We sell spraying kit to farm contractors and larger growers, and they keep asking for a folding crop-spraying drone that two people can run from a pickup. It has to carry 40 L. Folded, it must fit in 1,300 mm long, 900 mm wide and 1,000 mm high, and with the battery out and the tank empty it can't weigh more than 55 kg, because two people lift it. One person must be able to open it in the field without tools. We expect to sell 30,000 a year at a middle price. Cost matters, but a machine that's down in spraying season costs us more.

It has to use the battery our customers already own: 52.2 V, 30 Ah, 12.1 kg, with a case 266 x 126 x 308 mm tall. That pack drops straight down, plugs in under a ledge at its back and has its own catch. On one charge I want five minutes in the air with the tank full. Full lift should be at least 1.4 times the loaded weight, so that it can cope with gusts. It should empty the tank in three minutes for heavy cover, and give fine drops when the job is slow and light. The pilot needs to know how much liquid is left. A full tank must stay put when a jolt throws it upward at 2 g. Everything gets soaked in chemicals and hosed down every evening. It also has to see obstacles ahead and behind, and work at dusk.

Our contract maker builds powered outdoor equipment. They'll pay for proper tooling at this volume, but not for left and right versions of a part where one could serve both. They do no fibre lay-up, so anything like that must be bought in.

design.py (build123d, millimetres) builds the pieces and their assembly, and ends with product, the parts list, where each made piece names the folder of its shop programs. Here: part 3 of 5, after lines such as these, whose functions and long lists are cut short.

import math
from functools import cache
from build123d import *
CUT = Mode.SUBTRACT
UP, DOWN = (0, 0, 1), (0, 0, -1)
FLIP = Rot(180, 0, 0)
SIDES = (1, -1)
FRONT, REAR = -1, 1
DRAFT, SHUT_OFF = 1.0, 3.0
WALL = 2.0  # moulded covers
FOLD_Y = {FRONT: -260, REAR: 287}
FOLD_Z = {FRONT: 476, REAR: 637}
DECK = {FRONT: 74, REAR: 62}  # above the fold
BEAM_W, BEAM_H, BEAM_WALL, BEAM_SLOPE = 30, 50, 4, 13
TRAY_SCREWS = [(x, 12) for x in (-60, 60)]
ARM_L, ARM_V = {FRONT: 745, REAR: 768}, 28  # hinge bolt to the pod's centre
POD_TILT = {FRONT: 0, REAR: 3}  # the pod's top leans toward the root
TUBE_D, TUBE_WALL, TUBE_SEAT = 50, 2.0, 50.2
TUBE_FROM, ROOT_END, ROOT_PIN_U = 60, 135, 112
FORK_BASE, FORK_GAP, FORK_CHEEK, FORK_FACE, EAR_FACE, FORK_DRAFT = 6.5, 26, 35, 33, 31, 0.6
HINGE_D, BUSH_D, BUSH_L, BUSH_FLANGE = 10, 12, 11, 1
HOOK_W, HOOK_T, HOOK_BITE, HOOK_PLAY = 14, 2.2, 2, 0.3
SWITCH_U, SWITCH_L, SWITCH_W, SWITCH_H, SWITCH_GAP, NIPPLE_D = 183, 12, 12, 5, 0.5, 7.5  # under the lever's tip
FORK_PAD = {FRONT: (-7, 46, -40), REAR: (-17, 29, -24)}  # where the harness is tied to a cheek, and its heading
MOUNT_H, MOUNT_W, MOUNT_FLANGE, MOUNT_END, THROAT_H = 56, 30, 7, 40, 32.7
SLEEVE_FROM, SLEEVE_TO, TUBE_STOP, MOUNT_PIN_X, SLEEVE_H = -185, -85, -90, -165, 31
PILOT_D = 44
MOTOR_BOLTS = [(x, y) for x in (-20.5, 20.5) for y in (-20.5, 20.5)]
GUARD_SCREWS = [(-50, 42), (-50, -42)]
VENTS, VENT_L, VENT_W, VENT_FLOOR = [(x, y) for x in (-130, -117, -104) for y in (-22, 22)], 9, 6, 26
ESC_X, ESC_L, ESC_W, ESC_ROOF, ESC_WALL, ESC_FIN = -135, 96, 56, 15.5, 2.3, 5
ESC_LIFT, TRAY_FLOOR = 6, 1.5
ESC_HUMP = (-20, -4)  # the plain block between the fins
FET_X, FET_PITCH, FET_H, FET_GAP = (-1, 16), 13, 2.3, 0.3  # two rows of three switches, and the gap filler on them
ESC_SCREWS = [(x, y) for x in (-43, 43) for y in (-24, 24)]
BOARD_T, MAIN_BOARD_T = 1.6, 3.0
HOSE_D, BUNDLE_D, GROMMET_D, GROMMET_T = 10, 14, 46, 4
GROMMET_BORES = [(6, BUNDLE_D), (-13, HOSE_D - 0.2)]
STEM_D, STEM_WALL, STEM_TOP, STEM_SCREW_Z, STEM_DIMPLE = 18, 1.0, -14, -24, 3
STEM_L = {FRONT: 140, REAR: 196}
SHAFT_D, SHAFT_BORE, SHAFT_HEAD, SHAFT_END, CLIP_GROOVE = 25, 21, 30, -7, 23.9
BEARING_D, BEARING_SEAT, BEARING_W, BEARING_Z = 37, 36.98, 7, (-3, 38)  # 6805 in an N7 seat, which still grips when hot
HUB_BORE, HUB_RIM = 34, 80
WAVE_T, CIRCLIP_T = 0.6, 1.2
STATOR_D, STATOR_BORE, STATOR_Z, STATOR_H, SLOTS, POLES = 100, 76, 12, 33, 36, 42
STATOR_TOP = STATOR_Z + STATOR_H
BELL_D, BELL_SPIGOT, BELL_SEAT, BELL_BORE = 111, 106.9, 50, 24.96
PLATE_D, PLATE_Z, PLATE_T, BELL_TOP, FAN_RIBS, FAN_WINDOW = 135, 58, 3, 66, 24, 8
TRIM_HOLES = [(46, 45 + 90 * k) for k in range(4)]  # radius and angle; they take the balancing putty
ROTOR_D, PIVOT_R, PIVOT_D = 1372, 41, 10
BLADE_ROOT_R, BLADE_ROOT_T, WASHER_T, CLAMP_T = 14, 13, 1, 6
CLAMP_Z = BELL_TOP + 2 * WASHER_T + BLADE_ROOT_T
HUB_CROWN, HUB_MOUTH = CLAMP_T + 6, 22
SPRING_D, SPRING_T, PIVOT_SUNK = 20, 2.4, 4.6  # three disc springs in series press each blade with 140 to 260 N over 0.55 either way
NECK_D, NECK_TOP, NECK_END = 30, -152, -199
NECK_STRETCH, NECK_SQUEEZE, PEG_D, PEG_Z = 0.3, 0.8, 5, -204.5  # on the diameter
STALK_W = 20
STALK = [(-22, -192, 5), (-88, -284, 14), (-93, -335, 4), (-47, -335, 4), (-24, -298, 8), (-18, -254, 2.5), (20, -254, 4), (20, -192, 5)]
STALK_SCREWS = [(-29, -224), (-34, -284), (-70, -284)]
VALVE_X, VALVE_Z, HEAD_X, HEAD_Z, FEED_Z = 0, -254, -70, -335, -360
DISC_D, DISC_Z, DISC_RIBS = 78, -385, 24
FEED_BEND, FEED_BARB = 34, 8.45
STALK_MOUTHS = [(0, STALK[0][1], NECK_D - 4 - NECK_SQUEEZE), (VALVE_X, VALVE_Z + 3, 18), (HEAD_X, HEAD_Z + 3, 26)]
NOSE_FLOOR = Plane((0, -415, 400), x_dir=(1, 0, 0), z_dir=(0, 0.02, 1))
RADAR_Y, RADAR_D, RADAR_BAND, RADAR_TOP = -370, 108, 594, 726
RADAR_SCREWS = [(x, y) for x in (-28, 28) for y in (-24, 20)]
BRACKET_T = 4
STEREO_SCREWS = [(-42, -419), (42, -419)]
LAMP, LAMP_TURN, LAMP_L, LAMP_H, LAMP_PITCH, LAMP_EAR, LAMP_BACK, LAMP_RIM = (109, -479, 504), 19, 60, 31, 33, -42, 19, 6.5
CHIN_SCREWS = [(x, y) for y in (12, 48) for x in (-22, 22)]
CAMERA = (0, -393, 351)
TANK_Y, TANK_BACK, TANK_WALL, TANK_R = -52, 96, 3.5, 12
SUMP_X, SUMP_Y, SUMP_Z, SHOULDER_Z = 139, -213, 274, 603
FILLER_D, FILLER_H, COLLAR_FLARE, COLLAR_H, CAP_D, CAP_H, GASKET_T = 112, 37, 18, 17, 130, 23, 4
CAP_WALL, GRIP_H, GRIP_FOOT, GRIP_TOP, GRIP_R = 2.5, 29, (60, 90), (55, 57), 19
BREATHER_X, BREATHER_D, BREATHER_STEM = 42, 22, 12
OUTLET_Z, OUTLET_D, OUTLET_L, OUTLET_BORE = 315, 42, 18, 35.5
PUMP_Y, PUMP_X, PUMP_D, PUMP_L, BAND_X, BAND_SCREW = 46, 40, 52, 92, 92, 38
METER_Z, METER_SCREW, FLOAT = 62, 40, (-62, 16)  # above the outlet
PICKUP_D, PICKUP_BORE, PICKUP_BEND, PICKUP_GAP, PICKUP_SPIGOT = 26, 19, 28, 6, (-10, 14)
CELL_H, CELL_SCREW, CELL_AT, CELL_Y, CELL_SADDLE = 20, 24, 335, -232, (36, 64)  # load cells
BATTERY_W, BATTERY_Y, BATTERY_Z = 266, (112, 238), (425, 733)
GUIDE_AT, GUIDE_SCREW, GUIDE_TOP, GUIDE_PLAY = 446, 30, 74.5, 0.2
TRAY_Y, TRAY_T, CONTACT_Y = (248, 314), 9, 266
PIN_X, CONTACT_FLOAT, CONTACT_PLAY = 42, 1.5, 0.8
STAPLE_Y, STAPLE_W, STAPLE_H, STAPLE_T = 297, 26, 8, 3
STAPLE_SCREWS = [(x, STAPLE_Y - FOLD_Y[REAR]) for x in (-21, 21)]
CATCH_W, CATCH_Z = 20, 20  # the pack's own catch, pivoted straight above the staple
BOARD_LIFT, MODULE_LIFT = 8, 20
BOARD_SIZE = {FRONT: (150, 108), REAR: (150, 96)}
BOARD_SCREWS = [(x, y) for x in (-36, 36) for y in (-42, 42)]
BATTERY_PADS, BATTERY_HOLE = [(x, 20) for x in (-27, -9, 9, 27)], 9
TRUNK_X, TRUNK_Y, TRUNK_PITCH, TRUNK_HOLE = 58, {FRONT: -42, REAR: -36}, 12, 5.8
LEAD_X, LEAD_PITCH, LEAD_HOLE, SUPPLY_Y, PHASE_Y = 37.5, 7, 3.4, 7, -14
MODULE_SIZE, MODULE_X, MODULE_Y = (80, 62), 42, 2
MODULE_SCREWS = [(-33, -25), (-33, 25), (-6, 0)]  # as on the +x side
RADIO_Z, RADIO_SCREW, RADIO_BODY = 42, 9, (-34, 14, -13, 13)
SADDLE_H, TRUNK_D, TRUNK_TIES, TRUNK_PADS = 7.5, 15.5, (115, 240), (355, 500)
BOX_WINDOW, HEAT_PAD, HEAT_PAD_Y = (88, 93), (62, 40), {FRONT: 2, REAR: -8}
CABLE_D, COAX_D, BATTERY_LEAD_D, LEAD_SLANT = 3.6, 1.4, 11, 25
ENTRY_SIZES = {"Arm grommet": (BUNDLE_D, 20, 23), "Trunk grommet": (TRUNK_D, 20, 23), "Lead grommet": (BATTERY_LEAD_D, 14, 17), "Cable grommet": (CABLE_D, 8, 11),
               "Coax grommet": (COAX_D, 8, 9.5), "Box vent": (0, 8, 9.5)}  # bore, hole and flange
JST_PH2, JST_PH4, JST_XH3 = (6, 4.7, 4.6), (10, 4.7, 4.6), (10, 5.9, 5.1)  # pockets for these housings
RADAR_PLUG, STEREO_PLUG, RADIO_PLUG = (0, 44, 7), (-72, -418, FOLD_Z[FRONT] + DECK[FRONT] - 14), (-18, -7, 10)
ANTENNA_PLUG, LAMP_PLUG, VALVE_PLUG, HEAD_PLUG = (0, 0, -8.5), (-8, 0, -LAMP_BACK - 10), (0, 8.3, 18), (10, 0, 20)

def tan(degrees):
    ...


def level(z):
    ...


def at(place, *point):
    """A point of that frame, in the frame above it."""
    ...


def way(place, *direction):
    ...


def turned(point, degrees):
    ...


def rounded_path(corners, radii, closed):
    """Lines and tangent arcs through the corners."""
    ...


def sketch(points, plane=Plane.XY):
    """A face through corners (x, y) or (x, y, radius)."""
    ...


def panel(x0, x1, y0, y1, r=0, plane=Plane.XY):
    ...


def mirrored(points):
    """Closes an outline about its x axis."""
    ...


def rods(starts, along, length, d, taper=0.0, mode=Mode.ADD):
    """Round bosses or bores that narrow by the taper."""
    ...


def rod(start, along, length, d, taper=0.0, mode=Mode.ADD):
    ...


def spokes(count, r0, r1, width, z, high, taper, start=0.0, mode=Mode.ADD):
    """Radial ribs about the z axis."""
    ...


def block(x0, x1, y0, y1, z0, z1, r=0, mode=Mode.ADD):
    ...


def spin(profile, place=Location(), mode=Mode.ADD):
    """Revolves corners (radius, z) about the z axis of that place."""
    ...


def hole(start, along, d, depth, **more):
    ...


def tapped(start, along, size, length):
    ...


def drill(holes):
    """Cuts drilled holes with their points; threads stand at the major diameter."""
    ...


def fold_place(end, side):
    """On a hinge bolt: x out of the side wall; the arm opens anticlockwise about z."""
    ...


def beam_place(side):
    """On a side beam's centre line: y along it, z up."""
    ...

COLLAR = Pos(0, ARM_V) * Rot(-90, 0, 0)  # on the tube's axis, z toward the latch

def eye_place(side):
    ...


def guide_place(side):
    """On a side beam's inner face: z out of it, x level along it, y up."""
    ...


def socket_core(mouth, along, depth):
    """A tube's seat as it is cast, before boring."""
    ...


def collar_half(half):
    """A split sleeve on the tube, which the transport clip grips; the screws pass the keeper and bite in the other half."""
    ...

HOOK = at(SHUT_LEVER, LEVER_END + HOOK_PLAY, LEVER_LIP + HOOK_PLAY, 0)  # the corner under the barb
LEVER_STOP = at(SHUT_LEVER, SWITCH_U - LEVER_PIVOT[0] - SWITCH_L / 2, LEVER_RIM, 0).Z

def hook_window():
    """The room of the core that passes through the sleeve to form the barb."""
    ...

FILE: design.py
def make_latch_keeper():
    """The shut lever lands on the switch's pocket, and the hook snaps over its lip; a thumb bends the hook back to open it."""
    crest, x, z = TUBE_D / 2, HOOK.X, HOOK.Z
    pocket = lambda e: panel(SWITCH_U - SWITCH_L / 2 - e, SWITCH_U + SWITCH_L / 2 + e, -SWITCH_W / 2 - e, SWITCH_W / 2 + e, 2 + e, level(LEVER_STOP))
    with BuildPart() as hook:
        extrude(sketch([(x - HOOK_BITE - 0.6, crest), (x + HOOK_T + 0.4, crest), (x + HOOK_T - 0.4, z + 10, 0.6), (x + 0.1, z + 10, 0.6), (x, z + 5), (x - HOOK_BITE - 0.6, z + 0.8)], Plane.XZ), HOOK_W, both=True)
        extrude(panel(x - 9, x + 9, -HOOK_W / 2, HOOK_W / 2, 0, level(crest)), 40, taper=DRAFT, mode=Mode.INTERSECT)
    with BuildPart() as keeper:
        add([collar_half(1), hook.part])
        add(hook_window(), mode=CUT)
        extrude(pocket(2.1), crest - LEVER_STOP, taper=-DRAFT)
        extrude(pocket(0.2), -SWITCH_H - SWITCH_GAP, taper=DRAFT, mode=CUT)
        rod((SWITCH_U, 0, crest + 1), DOWN, TUBE_WALL + 1.5, NIPPLE_D, DRAFT)  # locates it in the tube and lines the lead's way
        rod((SWITCH_U, 0, LEVER_STOP), DOWN, 15, NIPPLE_D - 2.6, 0.5, CUT)
    return keeper.part

# ---------------------------------------------------------------- pods and motors


def sleeve_place(end):
    return Rot(0, POD_TILT[end], 0)


def mount_holes(end):
    sleeve = sleeve_place(end)
    holes = [hole((MOUNT_END, 0, STEM_SCREW_Z), (-1, 0, 0), 6, 8), tapped((17, 0, STEM_SCREW_Z), (-1, 0, 0), 4, 10)]
    for s in SIDES:
        holes += [tapped((x, s * MOUNT_W, z), (0, -s, 0), 4, 10) for x, z in GUARD_SCREWS]
        holes += [tapped(at(sleeve, ESC_X + x, s * MOUNT_W, z), (0, -s, 0), 3, 10.5) for x, z in ESC_SCREWS]
        holes.append(tapped(at(sleeve, MOUNT_PIN_X, 0, s * SLEEVE_H), way(sleeve, 0, 0, -s), 5, 9))
    return holes


def mount_outline(end, on_sleeve, on_head):
    """Corners of the upper half, those of the sleeve turned with the tube."""
    tilt = lambda points, s: [turned((p[0], s * p[1], *p[2:]), -POD_TILT[end]) for p in points]
    return sketch([*tilt(on_sleeve, 1), *mirrored(on_head), *tilt(on_sleeve[::-1], -1)], Plane.XZ)


def make_motor_mount(end, machined=True):
    """A sleeve for the tube with the two controllers' seats, and an open head between the motors."""
    sleeve, deep, inside = sleeve_place(end), TUBE_STOP - SLEEVE_FROM, MOUNT_H - MOUNT_FLANGE
    mouth, along = at(sleeve, SLEEVE_FROM, 0, 0), way(sleeve, 1, 0, 0)
    with BuildPart() as mount:
        extrude(mount_outline(end, [(SLEEVE_FROM, SLEEVE_H), (SLEEVE_TO - 13, SLEEVE_H), (SLEEVE_TO - 2, THROAT_H), (-62, THROAT_H)], [(-41, MOUNT_H + 1, 6), (MOUNT_END, MOUNT_H + 1, 5)]), MOUNT_W, both=True, taper=DRAFT)
        extrude(mount_outline(end, [(SLEEVE_TO, 25.2, 2), (-60, 26, 3)], [(-39, inside, 3), (MOUNT_END - 6, inside, 5)]), MOUNT_W, both=True, taper=-DRAFT, mode=CUT)
        for s in SIDES:
            extrude(sleeve * panel(SLEEVE_FROM - 5, SLEEVE_TO + 5, -27.4, 27.4, 0, Plane.XZ.offset(s * 14.5)), s * 20, taper=-2, mode=CUT)
        rod(mouth, along, SLEEVE_TO - SLEEVE_FROM - 1, 57)
        shelf = [(-15, STEM_TOP, 2), (MOUNT_END - 2, STEM_TOP), (MOUNT_END - 2, STEM_TOP - 20), (-14, STEM_TOP - 20, 2), (-27, -inside - 2), (-33, -inside - 2), (-15, STEM_TOP - 13, 3)]
        extrude(sketch(shelf, Plane.XZ), 15, both=True, taper=DRAFT)  # strutted on the lower motor's seat, so that the stem leans with its shaft
        for x0, x1 in ((-11.5, 8), (17, 33)):
            extrude(panel(x0, x1, STEM_TOP - 16, STEM_TOP - 4, 1.5, Plane.XZ), 15, both=True, taper=-2, mode=CUT)
        for s in SIDES:
            rods([(x, 0, z) for x, z in GUARD_SCREWS], (0, s, 0), MOUNT_W, 10, DRAFT)
            extrude([sleeve * panel(ESC_X + x - 3.4, ESC_X + x + 3.4, 0.85 * z, 1.24 * z, 2, Plane.XZ.offset(s * 14)) for x, z in ESC_SCREWS], s * (MOUNT_W - 14), taper=1.5)
        rod(at(sleeve, TUBE_STOP - 1, 0, 0), along, 7, GROMMET_D, 2, CUT)
        if machined:
            spin([(0, -1), (TUBE_SEAT / 2 + 1.5, -1), (TUBE_SEAT / 2, 0.5), (TUBE_SEAT / 2, deep), (0, deep)], Plane(mouth, z_dir=along).location, CUT)
            for s in SIDES:
                extrude(panel(-60, 50, -40, 40, 0, level(s * MOUNT_H)), s * 3, mode=CUT)
                rod((0, 0, s * MOUNT_H), (0, 0, -s), 8, PILOT_D, mode=CUT)
            with BuildSketch(level(VENT_FLOOR)):
                with Locations(*VENTS):
                    SlotOverall(VENT_L, VENT_W)
            extrude(amount=20, mode=CUT)
            rod((0, 0, STEM_TOP + 1), DOWN, 22, STEM_D + 0.05, mode=CUT)
            drill(mount_holes(end) + [hole((x, y, s * MOUNT_H), (0, 0, -s), 5.5, MOUNT_FLANGE + 1) for x, y in MOTOR_BOLTS for s in SIDES])
        else:
            socket_core(mouth, along, deep)
    return mount.part


def make_front_mount():
    return make_motor_mount(FRONT)


def make_rear_mount():
    return make_motor_mount(REAR)


HUB_BOSS = 18
HUB_HOLES = [tapped((*p, 0), UP, 5, 14.5) for p in MOTOR_BOLTS]


def make_stator_hub(machined=True):
    """Bearing housing, spokes and the stator's seat"""
    low, seat, stock = BEARING_Z[0], STATOR_BORE / 2, 0 if machined else 0.5
    top = STATOR_TOP + stock
    with BuildPart() as hub:
        spin([(0, low - stock), (PILOT_D / 2 - 0.02 + stock, low - stock), (PILOT_D / 2 - 0.02 + 1.2 * stock, -stock), (23, -stock), (23.2, 7), (22, top), (0, top)])
        spin([(34.5, 7), (HUB_RIM / 2, 7), (HUB_RIM / 2 - 0.2, STATOR_Z + stock), (seat + 1.8 * stock, STATOR_Z + stock), (seat + 0.6 * stock, top), (35.5, top)])
        spokes(4, 20, 37, 4.2, 7, STATOR_H, 1.5)
        for p in MOTOR_BOLTS:
            spin([(0, -stock), (5.2, -stock), (5.2, 0), (5.5, 7), (5.2, HUB_BOSS), (0, HUB_BOSS)], Pos(*p))
        spokes(4, 20, 37, 6, 7, HUB_BOSS - 7, 1.5, 45)
        spokes(4, 20, 27, 6, 7, -7 - stock, 1.5, 45)
        for p in MOTOR_BOLTS:
            spin([(0, -1), (1.9, -1), (1.7, 7), (1.95, HUB_BOSS), (0, HUB_BOSS)], Pos(*p), CUT)
        r, shoulders = BEARING_SEAT / 2, (low + BEARING_W, BEARING_Z[1])
        if machined:
            spin([(0, low), (r + 0.4, low), (r, low + 0.4), (r, shoulders[0]), (HUB_BORE / 2, shoulders[0]), (HUB_BORE / 2, shoulders[1]), (r, shoulders[1]), (r, top - 0.4), (r + 0.4, top), (0, top)], mode=CUT)
            drill(HUB_HOLES)
        else:
            spin([(0, low - 1), (r - 0.3, low - 1), (r - 0.7, shoulders[0] - stock), (16, shoulders[0] - stock), (15.8, 7), (16.7, shoulders[1] + stock), (r - 0.7, shoulders[1] + stock), (r - 0.3, top), (0, top)], mode=CUT)
    return hub.part


GROOVE_TOP = BEARING_Z[0] - WAVE_T + 0.1
GROOVE_FOOT = BEARING_Z[0] - WAVE_T - CIRCLIP_T


def make_rotor_shaft():
    """Hollow, so that the fixed stem passes the lower motor; knurled in the bell, with a groove for a DIN 471 25 circlip"""
    r = SHAFT_D / 2
    with BuildPart() as shaft:
        spin([(SHAFT_BORE / 2, SHAFT_END), (r - 0.4, SHAFT_END), (r, SHAFT_END + 0.7), (r, GROOVE_FOOT), (CLIP_GROOVE / 2, GROOVE_FOOT), (CLIP_GROOVE / 2, GROOVE_TOP), (r, GROOVE_TOP),
              (r, BELL_TOP), (SHAFT_HEAD / 2, BELL_TOP), (SHAFT_HEAD / 2, BELL_TOP + 3), (SHAFT_BORE / 2, BELL_TOP + 3)])
    return shaft.part


BELL_HOLES = [h for s in SIDES for h in (hole((s * PIVOT_R, 0, BELL_TOP), DOWN, PIVOT_D - 0.2, PIVOT_SUNK - 0.61, ream=PIVOT_D), tapped((s * PIVOT_R, 0, BELL_TOP - PIVOT_SUNK), DOWN, 8, 14))]
BELL_BOSS = 46


def make_rotor_bell(machined=True):
    """The round plate; its fan ribs draw air through the stator and out by windows in the spigot, which carries the magnet ring."""
    stock, top, r = 0 if machined else 0.5, PLATE_Z + PLATE_T, BELL_BORE / 2
    bore = [(r + 0.6, BELL_TOP), (r, BELL_TOP - 0.6), (r, STATOR_TOP)] if machined else [(r + 0.6 + stock, BELL_TOP + stock), (r - 1, BELL_TOP - 1.6), (r - 0.3, STATOR_TOP - stock), (14, STATOR_TOP - stock)]
    with BuildPart() as bell:
        spin([*bore, (14.2, STATOR_TOP), (16.5, STATOR_TOP + 3), (17, PLATE_Z, 1.5), (50.4, PLATE_Z, 1.5), (51, BELL_SEAT - 3.5), (BELL_SPIGOT / 2 + stock, BELL_SEAT - 3.5),
              (BELL_SPIGOT / 2 + 1.3 * stock, BELL_SEAT - stock), (BELL_D / 2 - 0.3, BELL_SEAT - stock), (BELL_D / 2, PLATE_Z), (PLATE_D / 2, PLATE_Z), (PLATE_D / 2 - 0.2, top, 0.8),
              (BELL_BOSS / 2, top), (BELL_BOSS / 2 - 0.2, BELL_TOP + stock)])
        spokes(FAN_RIBS, 48, BELL_D / 2 + 2, FAN_WINDOW, PLATE_Z, -13, -2, 180 / FAN_RIBS, CUT)
        spokes(FAN_RIBS, 54.5, PLATE_D / 2 - 1, 2.2, PLATE_Z, -6, 3)
        rods([turned((x, 0, top), a) for x, a in TRIM_HOLES], DOWN, 1.5, 3.5, 5, CUT)
        spokes(6, 15.5, 52, 3.4, PLATE_Z + 1, -6, 3)
        for s in SIDES:
            rod((s * PIVOT_R, 0, top), UP, BELL_TOP + stock - top, 25, 5)
            rod((s * PIVOT_R, 0, PLATE_Z), DOWN, PLATE_Z - BELL_SEAT, 16.8, 3)
            if not machined:
                rod((s * PIVOT_R, 0, BELL_SEAT), UP, 17, 6.3, 1.5, CUT)
        if machined:
            drill(BELL_HOLES)
    return bell.part


CLAMP_HOLES = [hole((s * PIVOT_R, 0, CLAMP_T), DOWN, PIVOT_D - 0.2, CLAMP_T + 1, ream=PIVOT_D + 0.05) for s in SIDES]


def make_blade_clamp(machined=True):
    """It ties both bolts, so that the blades' pulls cancel; z = 0 bears on the upper washers."""
    drop = CLAMP_Z - PLATE_Z - PLATE_T - 1.5
    with BuildPart() as clamp:
        extrude(sketch(mirrored([(-PIVOT_R - 14, 12, 11), (-26, 15, 10), (-13, 28, 20), (13, 28, 20), (26, 15, 10), (PIVOT_R + 14, 12, 11)])), CLAMP_T, taper=5)
        spin([(0, -drop), (25.5, -drop), (26, 0), (25.5, CLAMP_T), (19, CLAMP_T), (18, HUB_CROWN, 2), (0, HUB_CROWN)])
        spin([(0, -drop), (BELL_BOSS / 2 + 0.3, -drop), (22.5, CLAMP_T - 4, 1.5), (15.5, CLAMP_T - 4), (15, HUB_CROWN - 3, 1.5), (HUB_MOUTH / 2, HUB_CROWN - 3), (HUB_MOUTH / 2 + 3 * tan(2), HUB_CROWN), (0, HUB_CROWN)], mode=CUT)
        rods([(s * PIVOT_R, 0, 0) for s in SIDES], UP, CLAMP_T, PIVOT_D - 1.5, -3, CUT)
        if machined:
            drill(CLAMP_HOLES)
    return clamp.part


def make_tube_grommet():
    """Shuts the tube's end and grips harness and hose"""
    with BuildPart() as grommet:
        rod((0, 0, 0), UP, GROMMET_T, GROMMET_D)
        for x, d in GROMMET_BORES:
            rod((x, 0, 0), UP, GROMMET_T, d, mode=CUT)
    return grommet.part


def make_hub_plug():
    """Snaps into an upper blade clamp, where no stem passes."""
    r = HUB_MOUTH / 2
    with BuildPart() as plug:
        spin([(0, 1.6), (r + 3, 1.6, 1), (r + 3.2, 0), (r, 0), (r, -3), (r + 0.5, -3.1), (r - 0.3, -5.5), (r - 1.4, -5.5), (r - 1.7, 0), (0, 0)])
    return plug.part


ESC_MOUTHS, TRAY_MOUTH = [(1, 19, 8), (-1, 10, 6)], 11


def esc_room(z):
    """Inside case and tray, between their four screw bosses."""
    x, y = ESC_L / 2 + 2, ESC_W / 2 + 2
    corner = [(x - 11, y - 2.5, 1.5), (x - 11, y - 10, 3.5), (x - 2.5, y - 10, 0.8)]
    return sketch(mirrored([*((-a, b, r) for a, b, r in corner[::-1]), *corner]), level(z))


def make_controller_case():
    """z = 0 lies on the board; the plugs go in at +x, the status lamp shines out at -x."""
    x, y, under = ESC_L / 2 + 2, ESC_W / 2 + 2, ESC_ROOF - ESC_WALL
    with BuildPart() as case:
        extrude(panel(-x, x, -y, y, 4), ESC_ROOF, taper=2)
        extrude(panel(*ESC_HUMP, 1 - y, y - 1, 1, level(ESC_ROOF)), ESC_FIN, taper=4)
        extrude(panel(ESC_HUMP[0] + ESC_WALL, ESC_HUMP[1] - ESC_WALL, 4 - y, y - 4, 1, level(under)), ESC_FIN, taper=4, mode=CUT)
        extrude(esc_room(0), under, taper=2, mode=CUT)
        for s, half, high in ESC_MOUTHS:
            extrude(panel(s * (x - 6), s * (x + 3), -half, half), high, taper=3, mode=CUT)
        for k in (*range(-6, -3), *range(7)):
            extrude(panel(6 * k - 1.3, 6 * k + 1.3, 1 - y, y - 1, 0, level(ESC_ROOF)), ESC_FIN, taper=4)
        for row in FET_X:  # heat bridges down to the switches
            extrude(panel(row - 3.5, row + 3.5, -FET_PITCH - 5, FET_PITCH + 5, 1, level(under)), FET_H + FET_GAP - under, taper=2)
        for p in ESC_SCREWS:
            rod((*p, 0), UP, ESC_ROOF, 3.3, -1.5, CUT)
    return case.part


def make_controller_tray():
    """Shuts the board's back off from the mount and holds the potting; z = 0 lies on the mount"""
    x, y = ESC_L / 2, ESC_W / 2
    with BuildPart() as tray:
        extrude(panel(-x - 2, x + 2, -y - 2, y + 2, 2.5, level(ESC_LIFT + BOARD_T - 0.1)), 0.1 - ESC_LIFT - BOARD_T, taper=DRAFT)
        block(-x - 0.2, x + 0.2, -y - 0.2, y + 0.2, ESC_LIFT, ESC_LIFT + BOARD_T, mode=CUT)
        extrude(esc_room(ESC_LIFT), TRAY_FLOOR - ESC_LIFT, taper=2, mode=CUT)
        fillet(tray.edges().filter_by_position(Axis.Z, TRAY_FLOOR - 0.1, TRAY_FLOOR + 0.1), 0.6)
        extrude(panel(x - 3, x + 5, -TRAY_MOUTH, TRAY_MOUTH, 0, level(TRAY_FLOOR)), ESC_LIFT + BOARD_T, taper=-2, mode=CUT)
        rods([(*p, 0) for p in ESC_SCREWS], UP, ESC_LIFT, 3.4, -DRAFT, CUT)
    return tray.part


def make_status_lens():
    with BuildPart() as lens:
        extrude(panel(-7, 7, -26, 26, 3), 11, taper=5)
        block(6, 7.2, -2, 2, 0, 1.5)  # a land for the gate
        extrude(panel(-5.2, 5.2, -24.2, 24.2, 1.5), 9.2, taper=5, mode=CUT)
        fillet(lens.edges().group_by(Axis.Z)[-2], 0.6)
    return lens.part


# ---------------------------------------------------------------- atomizers


def make_stalk_neck():
    """The sleeve that seals and damps the stalk, which closes in its groove."""
    r, bore, top = NECK_D / 2, (STEM_D - NECK_STRETCH) / 2, STALK[0][1]
    ribs = [p for z in (-172, -182) for p in ((r, z + 1.5), (r - 1.2, z), (r, z - 1.5))]
    with BuildPart() as neck:
        spin([(bore, NECK_TOP), (r + 1, NECK_TOP), (r + 1, NECK_TOP - 10), (r, NECK_TOP - 12), *ribs, (r, top), (r - 2, top), (r - 2, top - 3), (r - 0.5, top - 3), (r - 1, NECK_END), (bore, NECK_END)])
    return neck.part


def stalk_body(inset):
    outline = Face(sketch(STALK, Plane.XZ).outer_wire().offset_2d(-inset)) if inset else sketch(STALK, Plane.XZ)
    with BuildPart() as body:
        extrude(outline, STALK_W - inset, both=True, taper=DRAFT)
    return body.part


def make_stalk_half(half):
    """Hangs on a peg in the stem, and closes round neck, valve and atomizer motor; the screws pass the +y half and bite in the other."""
    room = stalk_body(2.5)
    with BuildPart() as stalk:
        add(stalk_body(0))
        chamfer(stalk.edges().group_by(Axis.Y)[-1 if half > 0 else 0], 1.2)
        add(room.fillet(1.2, [e for face in room.faces().filter_by(Plane.XZ) for e in face.edges()]), mode=CUT)
        for x, z, d in STALK_MOUTHS:
            rod((x, 0, z + 1), DOWN, 5, d, mode=CUT)
        rod((0, half * STEM_D / 2, PEG_Z), (0, half, 0), STALK_W - STEM_D / 2 - 1, PEG_D + 0.6, -DRAFT)
        rod((0, half * STEM_D / 2, PEG_Z), (0, -half, 0), 2, PEG_D, DRAFT)
        if half > 0:
            for x, z in STALK_SCREWS:
                rod((x, 0, z), (0, 1, 0), STALK_W - 1, 10.5, -1.5)
                rod((x, 3, z), (0, 1, 0), STALK_W, 6.6, -1.5, CUT)
                rod((x, 0, z), (0, 1, 0), 4, 3.4, mode=CUT)
        else:
            for x, z in STALK_SCREWS:
                rod((x, 0, z), (0, -1, 0), STALK_W - 1, 6.2, -DRAFT)
                rod((x, 0, z), (0, -1, 0), STALK_W - 3, 2.45, 0.5, CUT)
        split(bisect_by=Plane.XZ.offset(-0.1 * half), keep=Keep.BOTTOM if half > 0 else Keep.TOP)
    return stalk.part


def make_stalk_cover():
    return make_stalk_half(1)


def make_stalk_shell():
    return make_stalk_half(-1)


def make_spray_disc():
    r = DISC_D / 2
    with BuildPart() as disc:
        extrude(sketch([turned((r - 1.5 * (k % 2), 0), 360 / (4 * DISC_RIBS) * k) for k in range(4 * DISC_RIBS)]), 1.8)
        rod((0, 0, 1.8), UP, 4.2, 9.5, 2)
        spokes(DISC_RIBS, 14, r - 3, 1, 1.8, 2.4, 0)
        with BuildSketch():
            Circle(2.55)
            Rectangle(6, 4.3, mode=Mode.INTERSECT)  # the shaft's flats
        extrude(amount=6, mode=CUT)
    return disc.part


def stem_holes(end):
    """The set screw's cone seats in the first and presses the stem home; the stalk's pegs enter the others."""
    foot = STEM_TOP - STEM_L[end]
    pegs = [hole((0, s * STEM_D / 2, PEG_Z - foot), (0, -s, 0), PEG_D + 0.1, 3) for s in SIDES if end == REAR]
    return [hole((STEM_D / 2, 0, STEM_SCREW_Z - foot), (-1, 0, 0), STEM_DIMPLE, 3), *pegs]


def make_stem(end):
    with BuildPart() as stem:
        add(make_ring(STEM_D - 2 * STEM_WALL, STEM_D, STEM_L[end]))
        drill(stem_holes(end))
    return stem.part


def make_aerial_stem():
    return make_stem(FRONT)


def make_atomizer_stem():
    return make_stem(REAR)


GASKET_D = (FILLER_D - 14, FILLER_D + 2)  # it stays behind the cap's lugs


def make_cap_gasket():
    return make_ring(*GASKET_D, GASKET_T)


# ---------------------------------------------------------------- standard parts

HEADS = {"ISO4762": {3: (5.5, 3), 4: (7, 4), 5: (8.5, 5), 6: (10, 6)}, "ISO7380": {3: (5.7, 1.65), 4: (7.6, 2.2), 5: (9.5, 2.75), 6: (10.5, 3.3), 8: (14, 4.4), 10: (17.5, 5.5)},
         "TAPPING": {2.9: (5.5, 2.4), 3.5: (6.6, 2.9)}}
NUTS = {4: (7, 3.2, 5), 5: (8, 4.7, 6.2), 6: (10, 5.2, 7), 8: (13, 6.8, 9.2)}  # ISO 10511: across flats, hexagon, overall


def hexagon(flats, z=0):
    return sketch([turned((flats / math.sqrt(3), 0), 60 * k) for k in range(6)], level(z))


def make_screw(standard, d, length):
    across, high = HEADS[standard][d]
    with BuildPart() as screw:
        crown = [(across / 2, high)] if standard == "ISO4762" else [(across / 2, 0.2 * high), (0.25 * across, high)]
        spin([(0, -length), (0.4 * d, -length), (d / 2, 0.1 * d - length), (d / 2, 0), (across / 2, 0), *crown, (0, high)])
        extrude(hexagon(0.6 * d, 0.4 * high), high, mode=CUT)
    return screw.part


def make_lock_nut(d):
    flats, high, overall = NUTS[d]
    with BuildPart() as nut:
        extrude(hexagon(flats), high)
        rod((0, 0, 0), UP, overall, flats - 1)
        rod((0, 0, 0), UP, overall, d, mode=CUT)
    return nut.part


def make_ring(bore, outside, high):
    with BuildPart() as ring:
        rod((0, 0, 0), UP, high, outside)
        rod((0, 0, 0), UP, high, bore, mode=CUT)
    return ring.part


def make_set_screw():
    with BuildPart() as screw:
        spin([(0, 0), (2, 0), (2, -7.25), (1.25, -8), (0, -8)])
        extrude(hexagon(2, -2.5), 3, mode=CUT)
    return screw.part


def make_circlip():
    with BuildPart() as clip:
        add(make_ring(CLIP_GROOVE, 31, CIRCLIP_T))
        block(0, 20, -1, 1, 0, CIRCLIP_T, mode=CUT)
    return clip.part


def make_hinge_bush():
    with BuildPart() as bush:
        bore = HINGE_D / 2 + 0.025
        spin([(bore, BUSH_FLANGE), (9, BUSH_FLANGE), (9, 0), (BUSH_D / 2 + 0.025, 0), (BUSH_D / 2 + 0.025, 0.5 - BUSH_L), (BUSH_D / 2 - 0.3, -BUSH_L), (bore, -BUSH_L)])
    return bush.part


def make_short_spacer():
    with BuildPart() as spacer:
        extrude(hexagon(5.5), BOARD_LIFT)
        rod((0, 0, 0), DOWN, 6, 3)
        rod((0, 0, BOARD_LIFT), DOWN, 6, 3, mode=CUT)
    return spacer.part


def make_long_spacer():
    with BuildPart() as spacer:
        extrude(hexagon(5.5), MODULE_LIFT)
        rod((0, 0, 0), UP, MODULE_LIFT, 3, mode=CUT)
    return spacer.part


def make_rivet_nut():
    with BuildPart() as nut:
        spin([(2, 1), (5.5, 1), (5.5, 0), (3.5, 0), (3.5, -12), (0, -12), (0, -10), (2, -10)])
    return nut.part


def make_antenna_nut():
    with BuildPart() as nut:
        extrude(hexagon(16), 5)
        rod((0, 0, 0), UP, 5, 10, mode=CUT)
    return nut.part


# ---------------------------------------------------------------- bought units


def make_arm_tube(end):
    with BuildPart() as tube:
        for d, mode in ((TUBE_D, Mode.ADD), (TUBE_D - 2 * TUBE_WALL, CUT)):
            rod((TUBE_FROM, ARM_V, 0), (1, 0, 0), ARM_L[end] + TUBE_STOP - TUBE_FROM, d, mode=mode)
        for u in (ROOT_PIN_U, ARM_L[end] + MOUNT_PIN_X):
            rod((u, ARM_V, -TUBE_D), UP, 2 * TUBE_D, 5.2, mode=CUT)
        rod((SWITCH_U, ARM_V, 0), (0, 1, 0), TUBE_D, NIPPLE_D + 0.1, mode=CUT)
    return tube.part


def make_front_tube():
    return make_arm_tube(FRONT)


def make_rear_tube():
    return make_arm_tube(REAR)


def make_stator_core():
    r = STATOR_D / 2
    tooth = [(41, -1.6), (r - 1.2, -1.6), (r - 1, -3.3), (r - 0.1, -3.3), (r - 0.1, 3.3), (r - 1, 3.3), (r - 1.2, 1.6), (41, 1.6)]
    with BuildPart() as core:
        extrude(sketch([turned(p, 360 / SLOTS * k) for k in range(SLOTS) for p in tooth], level(STATOR_Z)), STATOR_H)
        rod((0, 0, 0), UP, STATOR_TOP, STATOR_BORE + 0.06, mode=CUT)
    return core.part


def make_stator_winding():
    with BuildPart() as coil:
        extrude(panel(-3.4, 3.4, STATOR_Z - 3.5, STATOR_TOP + 3.5, 0, Plane.YZ.offset(41.5)), 7)
        block(41, 49, -1.6, 1.6, STATOR_Z, STATOR_TOP, mode=CUT)
    with BuildPart() as winding:
        spin([(42, STATOR_Z - 5), (46, STATOR_Z - 5), (46, STATOR_Z - 3), (42, STATOR_Z - 3)])
        with PolarLocations(0, SLOTS):
            add(coil.part)
    return winding.part


def make_magnet_ring():
    with BuildPart() as ring:
        bore = BELL_SPIGOT / 2 + 0.05
        spin([(bore, STATOR_Z - 1), (BELL_D / 2, STATOR_Z - 1), (BELL_D / 2, BELL_SEAT), (bore, BELL_SEAT)])
        with Locations((0, 0, STATOR_Z + STATOR_H / 2)), PolarLocations(STATOR_D / 2 + 2.25, POLES):
            Box(3.5, 6, STATOR_H)
    return ring.part


def make_aerial():
    with BuildPart() as aerial:
        r = STEM_D / 2
        spin([(0, 16), (r - STEM_WALL - 0.05, 16), (r - STEM_WALL - 0.05, 0), (r, 0), (r, -12), (7, -18), (5.5, -84, 4), (0, -84)])
    return aerial.part


def socket(mouth, out, size, row=(1, 0, 0)):
    wide, high, deep = size
    extrude(panel(-wide / 2, wide / 2, -high / 2, high / 2, 0, Plane(mouth, x_dir=row, z_dir=out)), -deep, mode=CUT)


def barb(start, along):
    r = FEED_BARB / 2
    spin([(3, 0), (r, 0), (r, 7), (r + 0.5, 7), (r - 0.4, 12), (3, 12)], Plane(start, z_dir=along).location)


def make_valve():
    """z = 0 is the stalk's floor."""
    with BuildPart() as valve:
        spin([(0, 18), (12, 18, 1), (12, 3), (9, 3), (9, 0), (12, 0), (12, -18), (10, -20), (10, -24), (12.5, -26), (12.5, -38), (8, -40), (8, -46), (0, -46)])
        rod((0, -16, -31), (0, 1, 0), 32, 19)
        barb((0, 0, -46), DOWN)
        spin([(2.75, 18), (4, 18), (4, 26), (2.75, 26)])
        socket(VALVE_PLUG, UP, JST_PH2)
    return valve.part


def make_atomizer_motor():
    """z = 0 is the stalk's floor; the shroud covers the disc."""
    shroud, inlet = DISC_Z - HEAD_Z + 7, FEED_Z - HEAD_Z
    with BuildPart() as motor:
        spin([(0, 20), (16, 20, 2), (16, 3), (13, 3), (13, 0), (22, 0), (22, shroud + 5), (DISC_D / 2 + 1, shroud + 3, 1), (DISC_D / 2 + 1, shroud - 2), (DISC_D / 2 - 1, shroud - 2), (DISC_D / 2 - 1, shroud), (3.6, shroud), (3.6, -5), (0, -5)])
        barb((20, 0, inlet), (1, 0, 0))
        rod((10, 0, inlet), (1, 0, 0), 12, 5.5, mode=CUT)
        rod((11, 0, inlet + 2), DOWN, 25, 6, mode=CUT)
        socket(HEAD_PLUG, UP, JST_XH3, (0, 1, 0))
    return motor.part


def make_atomizer_shaft():
    """z = 0 is the disc's underside."""
    with BuildPart() as shaft:
        spin([(0, -6), (2, -6), (2, 0.2), (2.5, 0.2), (2.5, 6), (3.55, 6), (3.55, HEAD_Z - DISC_Z - 5.05), (0, HEAD_Z - DISC_Z - 5.05)])
        for s in SIDES:
            block(-4, 4, s * 2.1, s * 4, 0, 6, mode=CUT)
    return shaft.part


def make_feed_hose():
    corners = [Vector(VALVE_X, 0, VALVE_Z - 46.5), Vector(VALVE_X, 0, FEED_Z), Vector(HEAD_X + 22.5, 0, FEED_Z)]
    with BuildPart() as hose:
        with BuildSketch(Plane(corners[0], z_dir=DOWN)):
            Circle(6)
            Circle(4, mode=CUT)
        sweep(path=rounded_path(corners, [0, FEED_BEND, 0], False))
    return hose.part


def make_front_radar():
    """z = 0 lies on the bracket; the array stands inside the radome."""
    deck = FOLD_Z[FRONT] + DECK[FRONT] + BRACKET_T
    band, r = RADAR_BAND - deck, RADAR_D / 2
    with BuildPart() as radar:
        spin([(0, 0), (42, 0), (42, 13), (r, 16), (r, band), (r - WALL - 0.2, band), (r - WALL - 0.2, band + 6), (12, band + 6), (12, band + 20), (0, band + 20)])
        block(-40, 40, -9, 9, band + 20, band + 115, 3)
        for p in RADAR_SCREWS:
            rod((*p, 0), UP, 10, 4, mode=CUT)
        rod(RADAR_PLUG, (0, -1, 0), 4, 8)  # sealed M8 socket, IEC 61076-2-104
    return radar.part


def make_stereo_camera():
    deck = FOLD_Z[FRONT] + DECK[FRONT]
    with BuildPart() as camera:
        block(-70, 70, -426, -410, deck - 18, deck, 3)
        for s in SIDES:
            spin([(0, -20), (6.5, -20), (6.5, -2.5), (4.5, -2.5), (3.5, -4), (0, -3)], eye_place(s))
        for p in STEREO_SCREWS:
            rod((*p, deck), DOWN, 8, 3, mode=CUT)
        rod(STEREO_PLUG, (1, 0, 0), 4, 5)  # sealed M5 socket, IEC 61076-2-105
    return camera.part


def lens_places():
    return [Rot(0, LAMP_TURN, 0) * Pos(s * LAMP_PITCH / 2, 0, 0) for s in SIDES]


def make_lamp():
    with BuildPart() as lamp:
        block(0.2 - LAMP_L / 2, LAMP_L / 2 - 0.2, 0.2 - LAMP_H / 2, LAMP_H / 2 - 0.2, -LAMP_BACK - 8, 20, LAMP_H / 2 - 1)
        split(bisect_by=Plane(Rot(0, LAMP_TURN, 0)), keep=Keep.BOTTOM)
        block(LAMP_EAR - 5, -20, -5, 5, -LAMP_BACK - 3, -LAMP_BACK, 2)
        rod((LAMP_EAR, 0, -LAMP_BACK), DOWN, 3, 4, mode=CUT)
        for place in lens_places():
            spin([(0, 1), (9, 1), (9, -2), (7.5, -2), (2, -9), (0, -9)], place, CUT)
        rod(LAMP_PLUG, UP, 4, 5)  # sealed M5 socket, IEC 61076-2-105
    return lamp.part


def make_lamp_lens():
    with BuildPart() as lens:
        spin([(0, -2), (8.95, -2), (8.95, 0), (5, 2.2, 8), (0, 2.2)])
    return lens.part


def make_chin_camera():
    """A flat bar with the stereo pair that looks ahead and down; z = 0 lies on the lower cover."""
    look = Rot(128, 0, 0)
    with BuildPart() as camera:
        extrude(sketch([(19, 0), (-13, 0, 2), (-13, -6, 2), (-2, -19, 3), (19, -19, 3)], Plane.YZ), 74, both=True)
        extrude(sketch([(x, z, r) for z, x, r in mirrored([(0, 52, 10), (-7, 73, 4), (-19, 73, 3)])], Plane.XZ), 20, both=True, mode=Mode.INTERSECT)
        for s in SIDES:
            spin([(0, -8), (7.5, -8), (7.5, 4, 1.5), (5, 4), (4.5, 2.7), (0, 3.5)], Pos(s * 66.5, -5, -14) * look)
            spin([(0, -1), (3.5, -1), (3.5, 2), (0, 2)], Pos(s * 36, -7.5, -12.5) * look, CUT)
        for p in CHIN_SCREWS[:2]:
            rod((*p, 0), DOWN, 9, 4, mode=CUT)
    return camera.part


def make_gimbal_yoke():
    """z = 0 lies on the lower cover."""
    x, y, z = NOSE_FLOOR.to_local_coords(Vector(CAMERA))
    with BuildPart() as yoke:
        block(-40, 28, 24, 56, -10, 0, 4)
        for x0, thick in ((-40, 8), (17, 4)):
            extrude(sketch([(27, -9), (47, -9), (y + 12, z - 5), (y - 7, z + 5)], Plane.YZ.offset(x0)), thick)
        for profile in ([(0, -41), (14, -41, 2), (14, -34), (17, -34, 1), (17, -17, 1), (0, -17)], [(0, 17), (16, 17), (16, 22, 1.5), (0, 22)]):  # the motor and the far bearing
            spin(profile, Pos(0, y, z) * Rot(0, 90, 0))
        rod((-27, y, z), (1, 0, 0), 47, 8.1, mode=CUT)
        for p in CHIN_SCREWS[2:]:
            rod((*p, 0), DOWN, 9, 4, mode=CUT)
    return yoke.part


def make_pilot_camera():
    with BuildPart() as camera:
        extrude(panel(-15, 15, -16, 16, 9, Plane.YZ), 16.9, both=True)
        rod((-26.9, 0, 0), (1, 0, 0), 46.8, 8)
        spin([(0, 8), (13, 8), (13, 16), (15.5, 16), (15.5, 22, 1), (11.5, 22), (8, 19), (0, 21)], Rot(90, 0, 0))
    return camera.part


def make_antenna():
    with BuildPart() as antenna:
        spin([(0, -7.5), (5, -7.5), (5, 0), (22, 0), (19.5, 30, 4), (0, 30)])
        rod(ANTENNA_PLUG, UP, 3, 5)  # sealed M5 socket, IEC 61076-2-105
    return antenna.part


def make_rear_radar():
    with BuildPart() as radar:
        block(-44, 44, -10, 10, -3, 0, 4)
        block(-30, 30, -22, 22, -12, -2, 4)
        extrude(panel(-31, 31, -28, 28, 6, level(-12)), -62)
        for s in SIDES:
            rod((s * BOARD_SCREWS[0][0], 0, 0), DOWN, 3, 4.5, mode=CUT)
    return radar.part


def make_radio():
    with BuildPart() as radio:
        block(*RADIO_BODY, 0, 10, 2)
        rods([(0, s * RADIO_SCREW, 0) for s in SIDES], UP, 2, 3.4, mode=CUT)
        rods([(0, s * RADIO_SCREW, 2) for s in SIDES], UP, 8, 6, mode=CUT)
        socket(RADIO_PLUG, UP, JST_PH4)
    return radio.part


def make_lock_switch():
    with BuildPart() as switch:
        block(-SWITCH_L / 2, SWITCH_L / 2, -SWITCH_W / 2, SWITCH_W / 2, 0, SWITCH_H, 2)
    return switch.part


def make_tie_pad():
    with BuildPart() as pad:
        block(-10, 10, -10, 10, 0, 1.5, 2)
        block(-6, 6, -6, 6, 0, SADDLE_H, 1)
        block(-3, 3, -7, 7, 2, 4.5, mode=CUT)
    return pad.part


def entry_way(piece):
    """The stiff battery leads pass their grommets at a slant."""
    return tuple(way(Rot(-LEAD_SLANT * (piece == "Lead grommet"), 0, 0), *UP))


def make_entry(piece):
    """Snaps into a box's wall, z out of it. A bundle is blocked with sealant where it passes; the vent has a membrane for a bore."""
    bore, root, flange = (d / 2 for d in ENTRY_SIZES[piece])
    with BuildPart() as entry:
        spin(mirrored([(0, WALL / 2 + 1.5), (flange - 1, WALL / 2 + 1.5), (flange, WALL / 2), (root, WALL / 2)]))
        if bore:
            rod(Vector(entry_way(piece)) * -8, entry_way(piece), 16, 2 * bore, mode=CUT)
    return entry.part


def make_heat_pad():
    """Passes a board's heat to the frame."""
    with BuildPart() as pad:
        Box(*HEAT_PAD, BOARD_LIFT, align=(Align.CENTER, Align.CENTER, Align.MIN))
    return pad.part


def make_load_cell():
    """The saddle overhangs the frame, and its edges locate the tank."""
    x, y = (v / 2 for v in CELL_SADDLE)
    with BuildPart() as cell:
        block(-x, x, -y, y, CELL_H - 8, CELL_H, 6)
        chamfer(cell.edges().group_by(Axis.Z)[-1], 3)
        block(-13, 13, -30, 30, 0, 4, 4)
        block(-13, 13, -18, 18, 4, CELL_H - 8.5, 4)
        rod((0, 0, 4), UP, CELL_H - 6, 16)
        for s in SIDES:
            rod((0, s * CELL_SCREW, CELL_H), DOWN, 8, 9, mode=CUT)
            rod((0, s * CELL_SCREW, 0), UP, 4, 4.5, mode=CUT)
    return cell.part


def ribbed_nut(start, along, length, d):
    plane = Plane(start, z_dir=along)
    extrude(sketch([turned((d / 2 - 2 * (k % 4 > 1), 0), 7.5 * k) for k in range(48)], plane), length)


def make_breather_valve():
    """Lets air in under its hood as the tank empties, and no liquid out; z = 0 lies on the cap."""
    r, hood = BREATHER_STEM / 2, BREATHER_D / 2
    with BuildPart() as valve:
        spin([(4, -6), (r - 0.5, -6), (r + 0.5, -CAP_WALL - 0.2), (r, -CAP_WALL), (r, 0), (r + 1.5, 0), (r + 1.5, 4), (hood, 4), (hood, 8, 2), (4, 9, 20), (0, 9), (0, 4), (4, 4)])
        for turn in (45, 135):
            rod(turned((-hood, 0, 2.2), turn), turned((1, 0, 0), turn), BREATHER_D, 3, mode=CUT)
    return valve.part


def make_outlet_seal():
    with BuildPart() as seal:
        Torus(OUTLET_D / 2 + 1.5, 1.5)
    return seal.part

def make_strainer():
    """A tee with three union nuts and a cleaning cap; z = 0 is the tank's wall."""
    with BuildPart() as tee:
        ribbed_nut((0, 0, 3.5), UP, 17.5, 58)
        rod((0, 0, 20), UP, 54, 42)
        ribbed_nut((0, 0, 74), UP, 16, 48)
        for s in SIDES:
            rod((0, 0, PUMP_Y), (s, 0, 0), 26, 40)
            ribbed_nut((s * 25, 0, PUMP_Y), (s, 0, 0), PUMP_X - 25, 56)
        for s in SIDES:
            rod((s * PUMP_X, 0, PUMP_Y), (-s, 0, 0), 12, 36, mode=CUT)
        rod((0, 0, 0), UP, OUTLET_L, OUTLET_D + 0.8, mode=CUT)
        rod((0, 0, OUTLET_L / 2 - 2), UP, 4, OUTLET_D + 4.8, mode=CUT)
        rod((0, 0, 0), UP, 76, 30, mode=CUT)
        rod((-PUMP_X, 0, PUMP_Y), (1, 0, 0), 2 * PUMP_X, 20, mode=CUT)
        r, (tip, root) = PICKUP_BORE / 2 + 0.25, PICKUP_SPIGOT
        spin([(r - 1.5, tip), (r - 0.6, tip), (r + 0.3, tip + 5), (r, tip + 5), (r, root), (16, root), (16, OUTLET_L + 2), (r - 1.5, OUTLET_L + 2)])
    return tee.part


def make_pickup_hose():
    """From the strainer's spigot to the floor's crease, the lowest place from level to 16 degrees nose down"""
    corners = [Vector(0, 0, PICKUP_SPIGOT[1]), Vector(0, 0, TANK_Y - TANK_BACK), Vector(0, SUMP_Z + TANK_WALL + PICKUP_GAP - OUTLET_Z, TANK_Y - TANK_BACK)]
    with BuildPart() as hose:
        with BuildSketch(level(PICKUP_SPIGOT[1])):
            Circle(PICKUP_D / 2)
            Circle(PICKUP_BORE / 2, mode=CUT)
        sweep(path=rounded_path(corners, [0, PICKUP_BEND, 0], False))
    return hose.part


PUMP_PORT = (24, 44)  # along the pump, out from its axis


def make_pump():
    """z runs outward from the union; the outlet points to +x."""
    r = PUMP_D / 2 - 0.05
    with BuildPart() as pump:
        spin([(0, -12), (18, -12), (18, 0), (21, 0), (21, 8), (r, 12), (r, PUMP_L - 22), (r - 1, PUMP_L - 21), (r, PUMP_L - 20), (r - 5, PUMP_L, 4), (0, PUMP_L)])
        rod((20, 0, PUMP_PORT[0]), (1, 0, 0), PUMP_PORT[1] - 20, 17)
        for k in range(4):  # the end cap's sunk screws
            spin([(1.8, r - 1), (2.6, r - 1), (2.6, r + 1), (0, r + 1), (0, r - 0.2), (1.2, r - 0.3)], Pos(0, 0, PUMP_L - 27) * Rot(0, 0, 45 + 90 * k) * Rot(0, 90, 0), CUT)
        spin([(0, -12), (9, -12), (9, 16), (21, 16), (21, 30), (12, 30), (12, 56), (2.5, 56), (2.5, 18), (0, 18)], mode=CUT)
        rod((18, 0, PUMP_PORT[0]), (1, 0, 0), PUMP_PORT[1], 8, mode=CUT)
    return pump.part


def make_impeller():
    with BuildPart() as impeller:
        spin([(2.55, 19), (5, 19), (6, 27), (20, 27), (20, 29), (11, 29), (11, 55.9), (2.55, 55.9)])
        with Locations((0, 0, 22)), PolarLocations(13, 6):
            Box(13, 1.5, 10.5, rotation=(0, 0, 25))
    return impeller.part


METER_PORT = (20, 12, 34)  # across, up and down, off the wall


def make_flow_meter():
    with BuildPart() as meter:
        block(-METER_SCREW - 6, METER_SCREW + 6, -7, 7, 1, 5, 3)
        block(-32, 32, -24, 24, 1, 30, 6)
        for s in SIDES:
            x, y, z = METER_PORT
            rods([(s * x, k * y, 30) for k in SIDES], UP, z - 30, 17)
            rods([(s * x, k * y, 10) for k in SIDES], UP, z, 8, mode=CUT)
            rod((s * x, -y, 15), (0, 1, 0), 2 * y, 7.5, mode=CUT)
            rod((s * METER_SCREW, 0, 0), UP, 5, 4.5, mode=CUT)
    return meter.part


def make_float_switch():
    with BuildPart() as switch:
        spin([(0, 9), (10, 9), (10, 0), (8, 0), (8, -TANK_WALL - 0.1), (8.5, -TANK_WALL - 0.1), (7.5, -8), (3, -10), (3, -22), (7.5, -24), (7.5, -60, 3), (0, -60)])
    return switch.part


def contact_outline(grow, z):
    return panel(-PIN_X - 6 - grow, PIN_X + 6 + grow, CONTACT_Y - 8 - grow, CONTACT_Y + 8 + grow, 7 + grow, level(z))


def make_battery_socket():
    """A tray in which the insert with the blades floats; z = 0 lies on the rear frame's deck."""
    with BuildPart() as socket:
        block(-70, 70, *TRAY_Y, 0, 4, 6)
        block(-54, 54, TRAY_Y[0] + 4, TRAY_Y[1], 4, TRAY_T, 4)
        block(-48, 48, TRAY_Y[1] - 8, TRAY_Y[1], TRAY_T, 14, 2)
        extrude(contact_outline(CONTACT_FLOAT, 4), TRAY_T, mode=CUT)
        for x, y in TRAY_SCREWS + STAPLE_SCREWS:
            rod((x, FOLD_Y[REAR] + y, 0), UP, TRAY_T, 4.5, mode=CUT)
    return socket.part


def make_battery_blades():
    """Two pointed pins draw the insert into line before the blades meet."""
    with BuildPart() as blades:
        extrude(contact_outline(0, 4), TRAY_T - 4.2)
        with Locations((0, CONTACT_Y, TRAY_T + 5)), GridLocations(6, 0, 13, 1):
            Box(1.5, 12, 12)
        for s in SIDES:
            spin([(0, -1), (2.5, -1), (2.5, 14), (0.6, 18), (0, 18)], Pos(s * PIN_X, CONTACT_Y, TRAY_T))
    return blades.part


def make_battery_staple():
    x, foot = STAPLE_W / 2, STAPLE_SCREWS[1][0]
    with BuildPart() as staple:
        extrude(sketch([(-x - STAPLE_T, 0), (-x - STAPLE_T, STAPLE_H + STAPLE_T, 5), (x + STAPLE_T, STAPLE_H + STAPLE_T, 5), (x + STAPLE_T, 0), (x, 0), (x, STAPLE_H, 2), (-x, STAPLE_H, 2), (-x, 0)], Plane.XZ), STAPLE_T / 2, both=True)
        for s in SIDES:
            block(s * x, s * (foot + 5), -5, 5, 0, 2, 4)
            rod((s * foot, 0, 0), UP, 2, 4.3, mode=CUT)
    return staple.part


def make_battery_catch():
    """About its pivot. Its ramp rides past the staple and its spring shuts it; pressing the flap frees the pack."""
    bite, face = STAPLE_H - CATCH_Z - 0.1, -STAPLE_T / 2
    with BuildPart() as catch:
        extrude(sketch([(face - 4, 4, 2), (15, 4, 1), (15, 1, 1), (4, 0, 2), (3, -4, 2), (face, -5), (face, bite), (2.5, bite), (2.5, bite - 1), (face - 1, bite - 6.5), (face - 4, bite - 5.5)], Plane.YZ), CATCH_W / 2, both=True)
        rod((-CATCH_W / 2 - 6, 0, 0), (1, 0, 0), CATCH_W + 12, 4)
    return catch.part


def make_battery():
    x, (y0, y1), (z0, z1) = BATTERY_W / 2, BATTERY_Y, BATTERY_Z
    seat = FOLD_Z[REAR] + DECK[REAR] + TRAY_T
    with BuildPart() as pack:
        block(-x, x, y0, y1, z0, z1, 8)
        block(-62, 62, y1 - 5, CONTACT_Y + 18, seat, z1, 5)
        for s in SIDES:  # shoulders that rest on the guides
            extrude(panel(-50, 50, GUIDE_TOP, GUIDE_TOP + 14, 2, Plane(guide_place(s)).offset(-1)), 9)
            block(s * (CATCH_W / 2 + 0.2), s * (CATCH_W / 2 + 10), CONTACT_Y + 12, STAPLE_Y + 6, seat + STAPLE_H + 6, z1, 2)
            spin([(0, 0), (4.5, 0), (2.5 + CONTACT_PLAY, 2), (2.5 + CONTACT_PLAY, 19), (0, 19)], Pos(s * PIN_X, CONTACT_Y, seat), CUT)
        rod((-CATCH_W / 2 - 6.2, STAPLE_Y, seat + CATCH_Z), (1, 0, 0), CATCH_W + 12.4, 4.1, mode=CUT)
        block(4 - PIN_X, PIN_X - 4, CONTACT_Y - 6 - CONTACT_PLAY, CONTACT_Y + 6 + CONTACT_PLAY, seat, seat + 12, mode=CUT)
        rods([(9 * k, y0 + 14, z1) for k in range(-3, 1)], DOWN, 1, 4, mode=CUT)  # charge lamps and power button
        rod((20, y0 + 14, z1), UP, 1, 14)
        for y in (y0, y1):  # sunk faces between the corner guards, with cooling slots
            block(14 - x, x - 14, y - 2, y + 2, z0 + 16, seat - 6, mode=CUT)
            with Locations((0, y, seat - 42)), GridLocations(58, 0, 4, 1):
                Box(48, 24, 26, mode=CUT)
        handle = [(-95, z1 - 1), (-55, z1 + 17, 60), (55, z1 + 17, 60), (95, z1 - 1), (78, z1 - 1), (52, z1 + 10, 50), (-52, z1 + 10, 50), (-78, z1 - 1)]
        block(-60, 60, y0 + 30, y1 - 30, z1 - 16, z1, 8, CUT)
        extrude(sketch(handle, Plane.XZ.offset(-(y0 + y1) / 2)), 11, both=True)
    return pack.part


# ---------------------------------------------------------------- bare boards


def module_screws(side):
    return [(side * x, y) for x, y in MODULE_SCREWS]


MODULE_POSTS = [(s * MODULE_X + x, MODULE_Y + y) for s in SIDES for x, y in module_screws(s)]


def trunk_holes(end):
    return [(s * TRUNK_X + k * TRUNK_PITCH / 2, TRUNK_Y[end], TRUNK_HOLE) for s in SIDES for k in SIDES]


def make_board(size, screws, leads=(), thickness=BOARD_T):
    with BuildPart() as board:
        with BuildSketch():
            Rectangle(*size)
            for x, y, d in [*((*p, 3.2) for p in screws), *leads]:
                with Locations((x, y)):
                    Circle(d / 2, mode=CUT)
        extrude(amount=thickness)
    return board.part


def make_power_board():
    return make_board(BOARD_SIZE[REAR], BOARD_SCREWS, trunk_holes(REAR) + [(*p, BATTERY_HOLE) for p in BATTERY_PADS], MAIN_BOARD_T)


def make_distribution_board():
    return make_board(BOARD_SIZE[FRONT], BOARD_SCREWS + MODULE_POSTS, trunk_holes(FRONT), MAIN_BOARD_T)


def make_spray_board():
    return make_board(MODULE_SIZE, module_screws(1))


def make_avionics_board():
    return make_board(MODULE_SIZE, module_screws(-1))


def make_controller_board():
    return make_board((ESC_L, ESC_W), ESC_SCREWS, [(LEAD_X, y + k * LEAD_PITCH, LEAD_HOLE) for y, count in ((SUPPLY_Y, 2), (PHASE_Y, 3)) for k in range(count)])


# ---------------------------------------------------------------- where each copy goes, in the order of assembly

PLACES, BODIES, SCREWS = {}, {"frame": []}, {}
ORDER, JOINS, JOINTS, STOPS, LOOPS, DRIVES, LIMBS = [], [], [], [], [], [], []
COPY = {}  # copies that joints and harnesses refer to
ARMS = [(end, side) for end in (FRONT, REAR) for side in SIDES]
ENDS, BOXES = {FRONT: "Front", REAR: "Rear"}, {FRONT: "Nose", REAR: "Tail"}
SCREW_WORDS = {"ISO4762": "Cap screw M", "ISO7380": "Button screw M", "TAPPING": "Tapping screw "}


def xyz(vector):
    return [round(v, 4) for v in vector]


def arm_name(end, side):
    return f"{ENDS[end].lower()} {'port' if side > 0 else 'starboard'}"


def put(piece, place, body="frame"):
    PLACES.setdefault(piece, []).append(place)
    name = f"{piece}-{len(PLACES[piece])}"
    BODIES.setdefault(body, []).append(name)
    return name


def fit(steps, piece, place, body="frame", come=UP, travel=40, also=()):
    """One step: the copy comes in from a direction of its own frame, with the other parts of its unit."""
    name = put(piece, place, body)
    steps.append({"put": [name, *also], "from": xyz(way(place, *come)), "travel": travel})
    return name


def fit_all(steps, piece, places, body="frame", come=UP, travel=20):
    names = [put(piece, place, body) for place in places]
    steps.append({"put": names, "from": xyz(way(places[0], *come)), "travel": travel})
    return names


def screw(steps, standard, d, length, places, body="frame"):
    """Machine screws that have no lock nut go in with threadlocker, as do blade bolts and set screws."""
    piece = f"{SCREW_WORDS[standard]}{d}x{length}"
    SCREWS[piece] = (standard, d, length)
    return fit_all(steps, piece, places, body, UP, length + 2)


def hinge(name, on, place, **more):
    JOINTS.append({"name": name, "type": "hinge", "on": on, "moves": name, "at": xyz(place.position), "axis": xyz(way(place, *UP)), **more})


def lock_place(end, side):
    """In the keeper's pocket: it senses the lever only in the last 2 mm, where the hook takes it."""
    return arm_place(end, side) * COLLAR * Pos(SWITCH_U, 0, LEVER_STOP - SWITCH_GAP - SWITCH_H)


def trunk_pad_place(side, y):
    return beam_place(side) * Pos(0, y, -BEAM_H / 2) * FLIP * Rot(0, 0, 90)


def fork_pad_place(end, side):
    """Inside a fork's upper cheek: x along the cable."""
    x, y, heading = FORK_PAD[end]
    return fold_place(end, side) * Pos(x, y) * Rot(0, 0, heading) * upright(end, -side) * Pos(0, 0, -FORK_GAP)
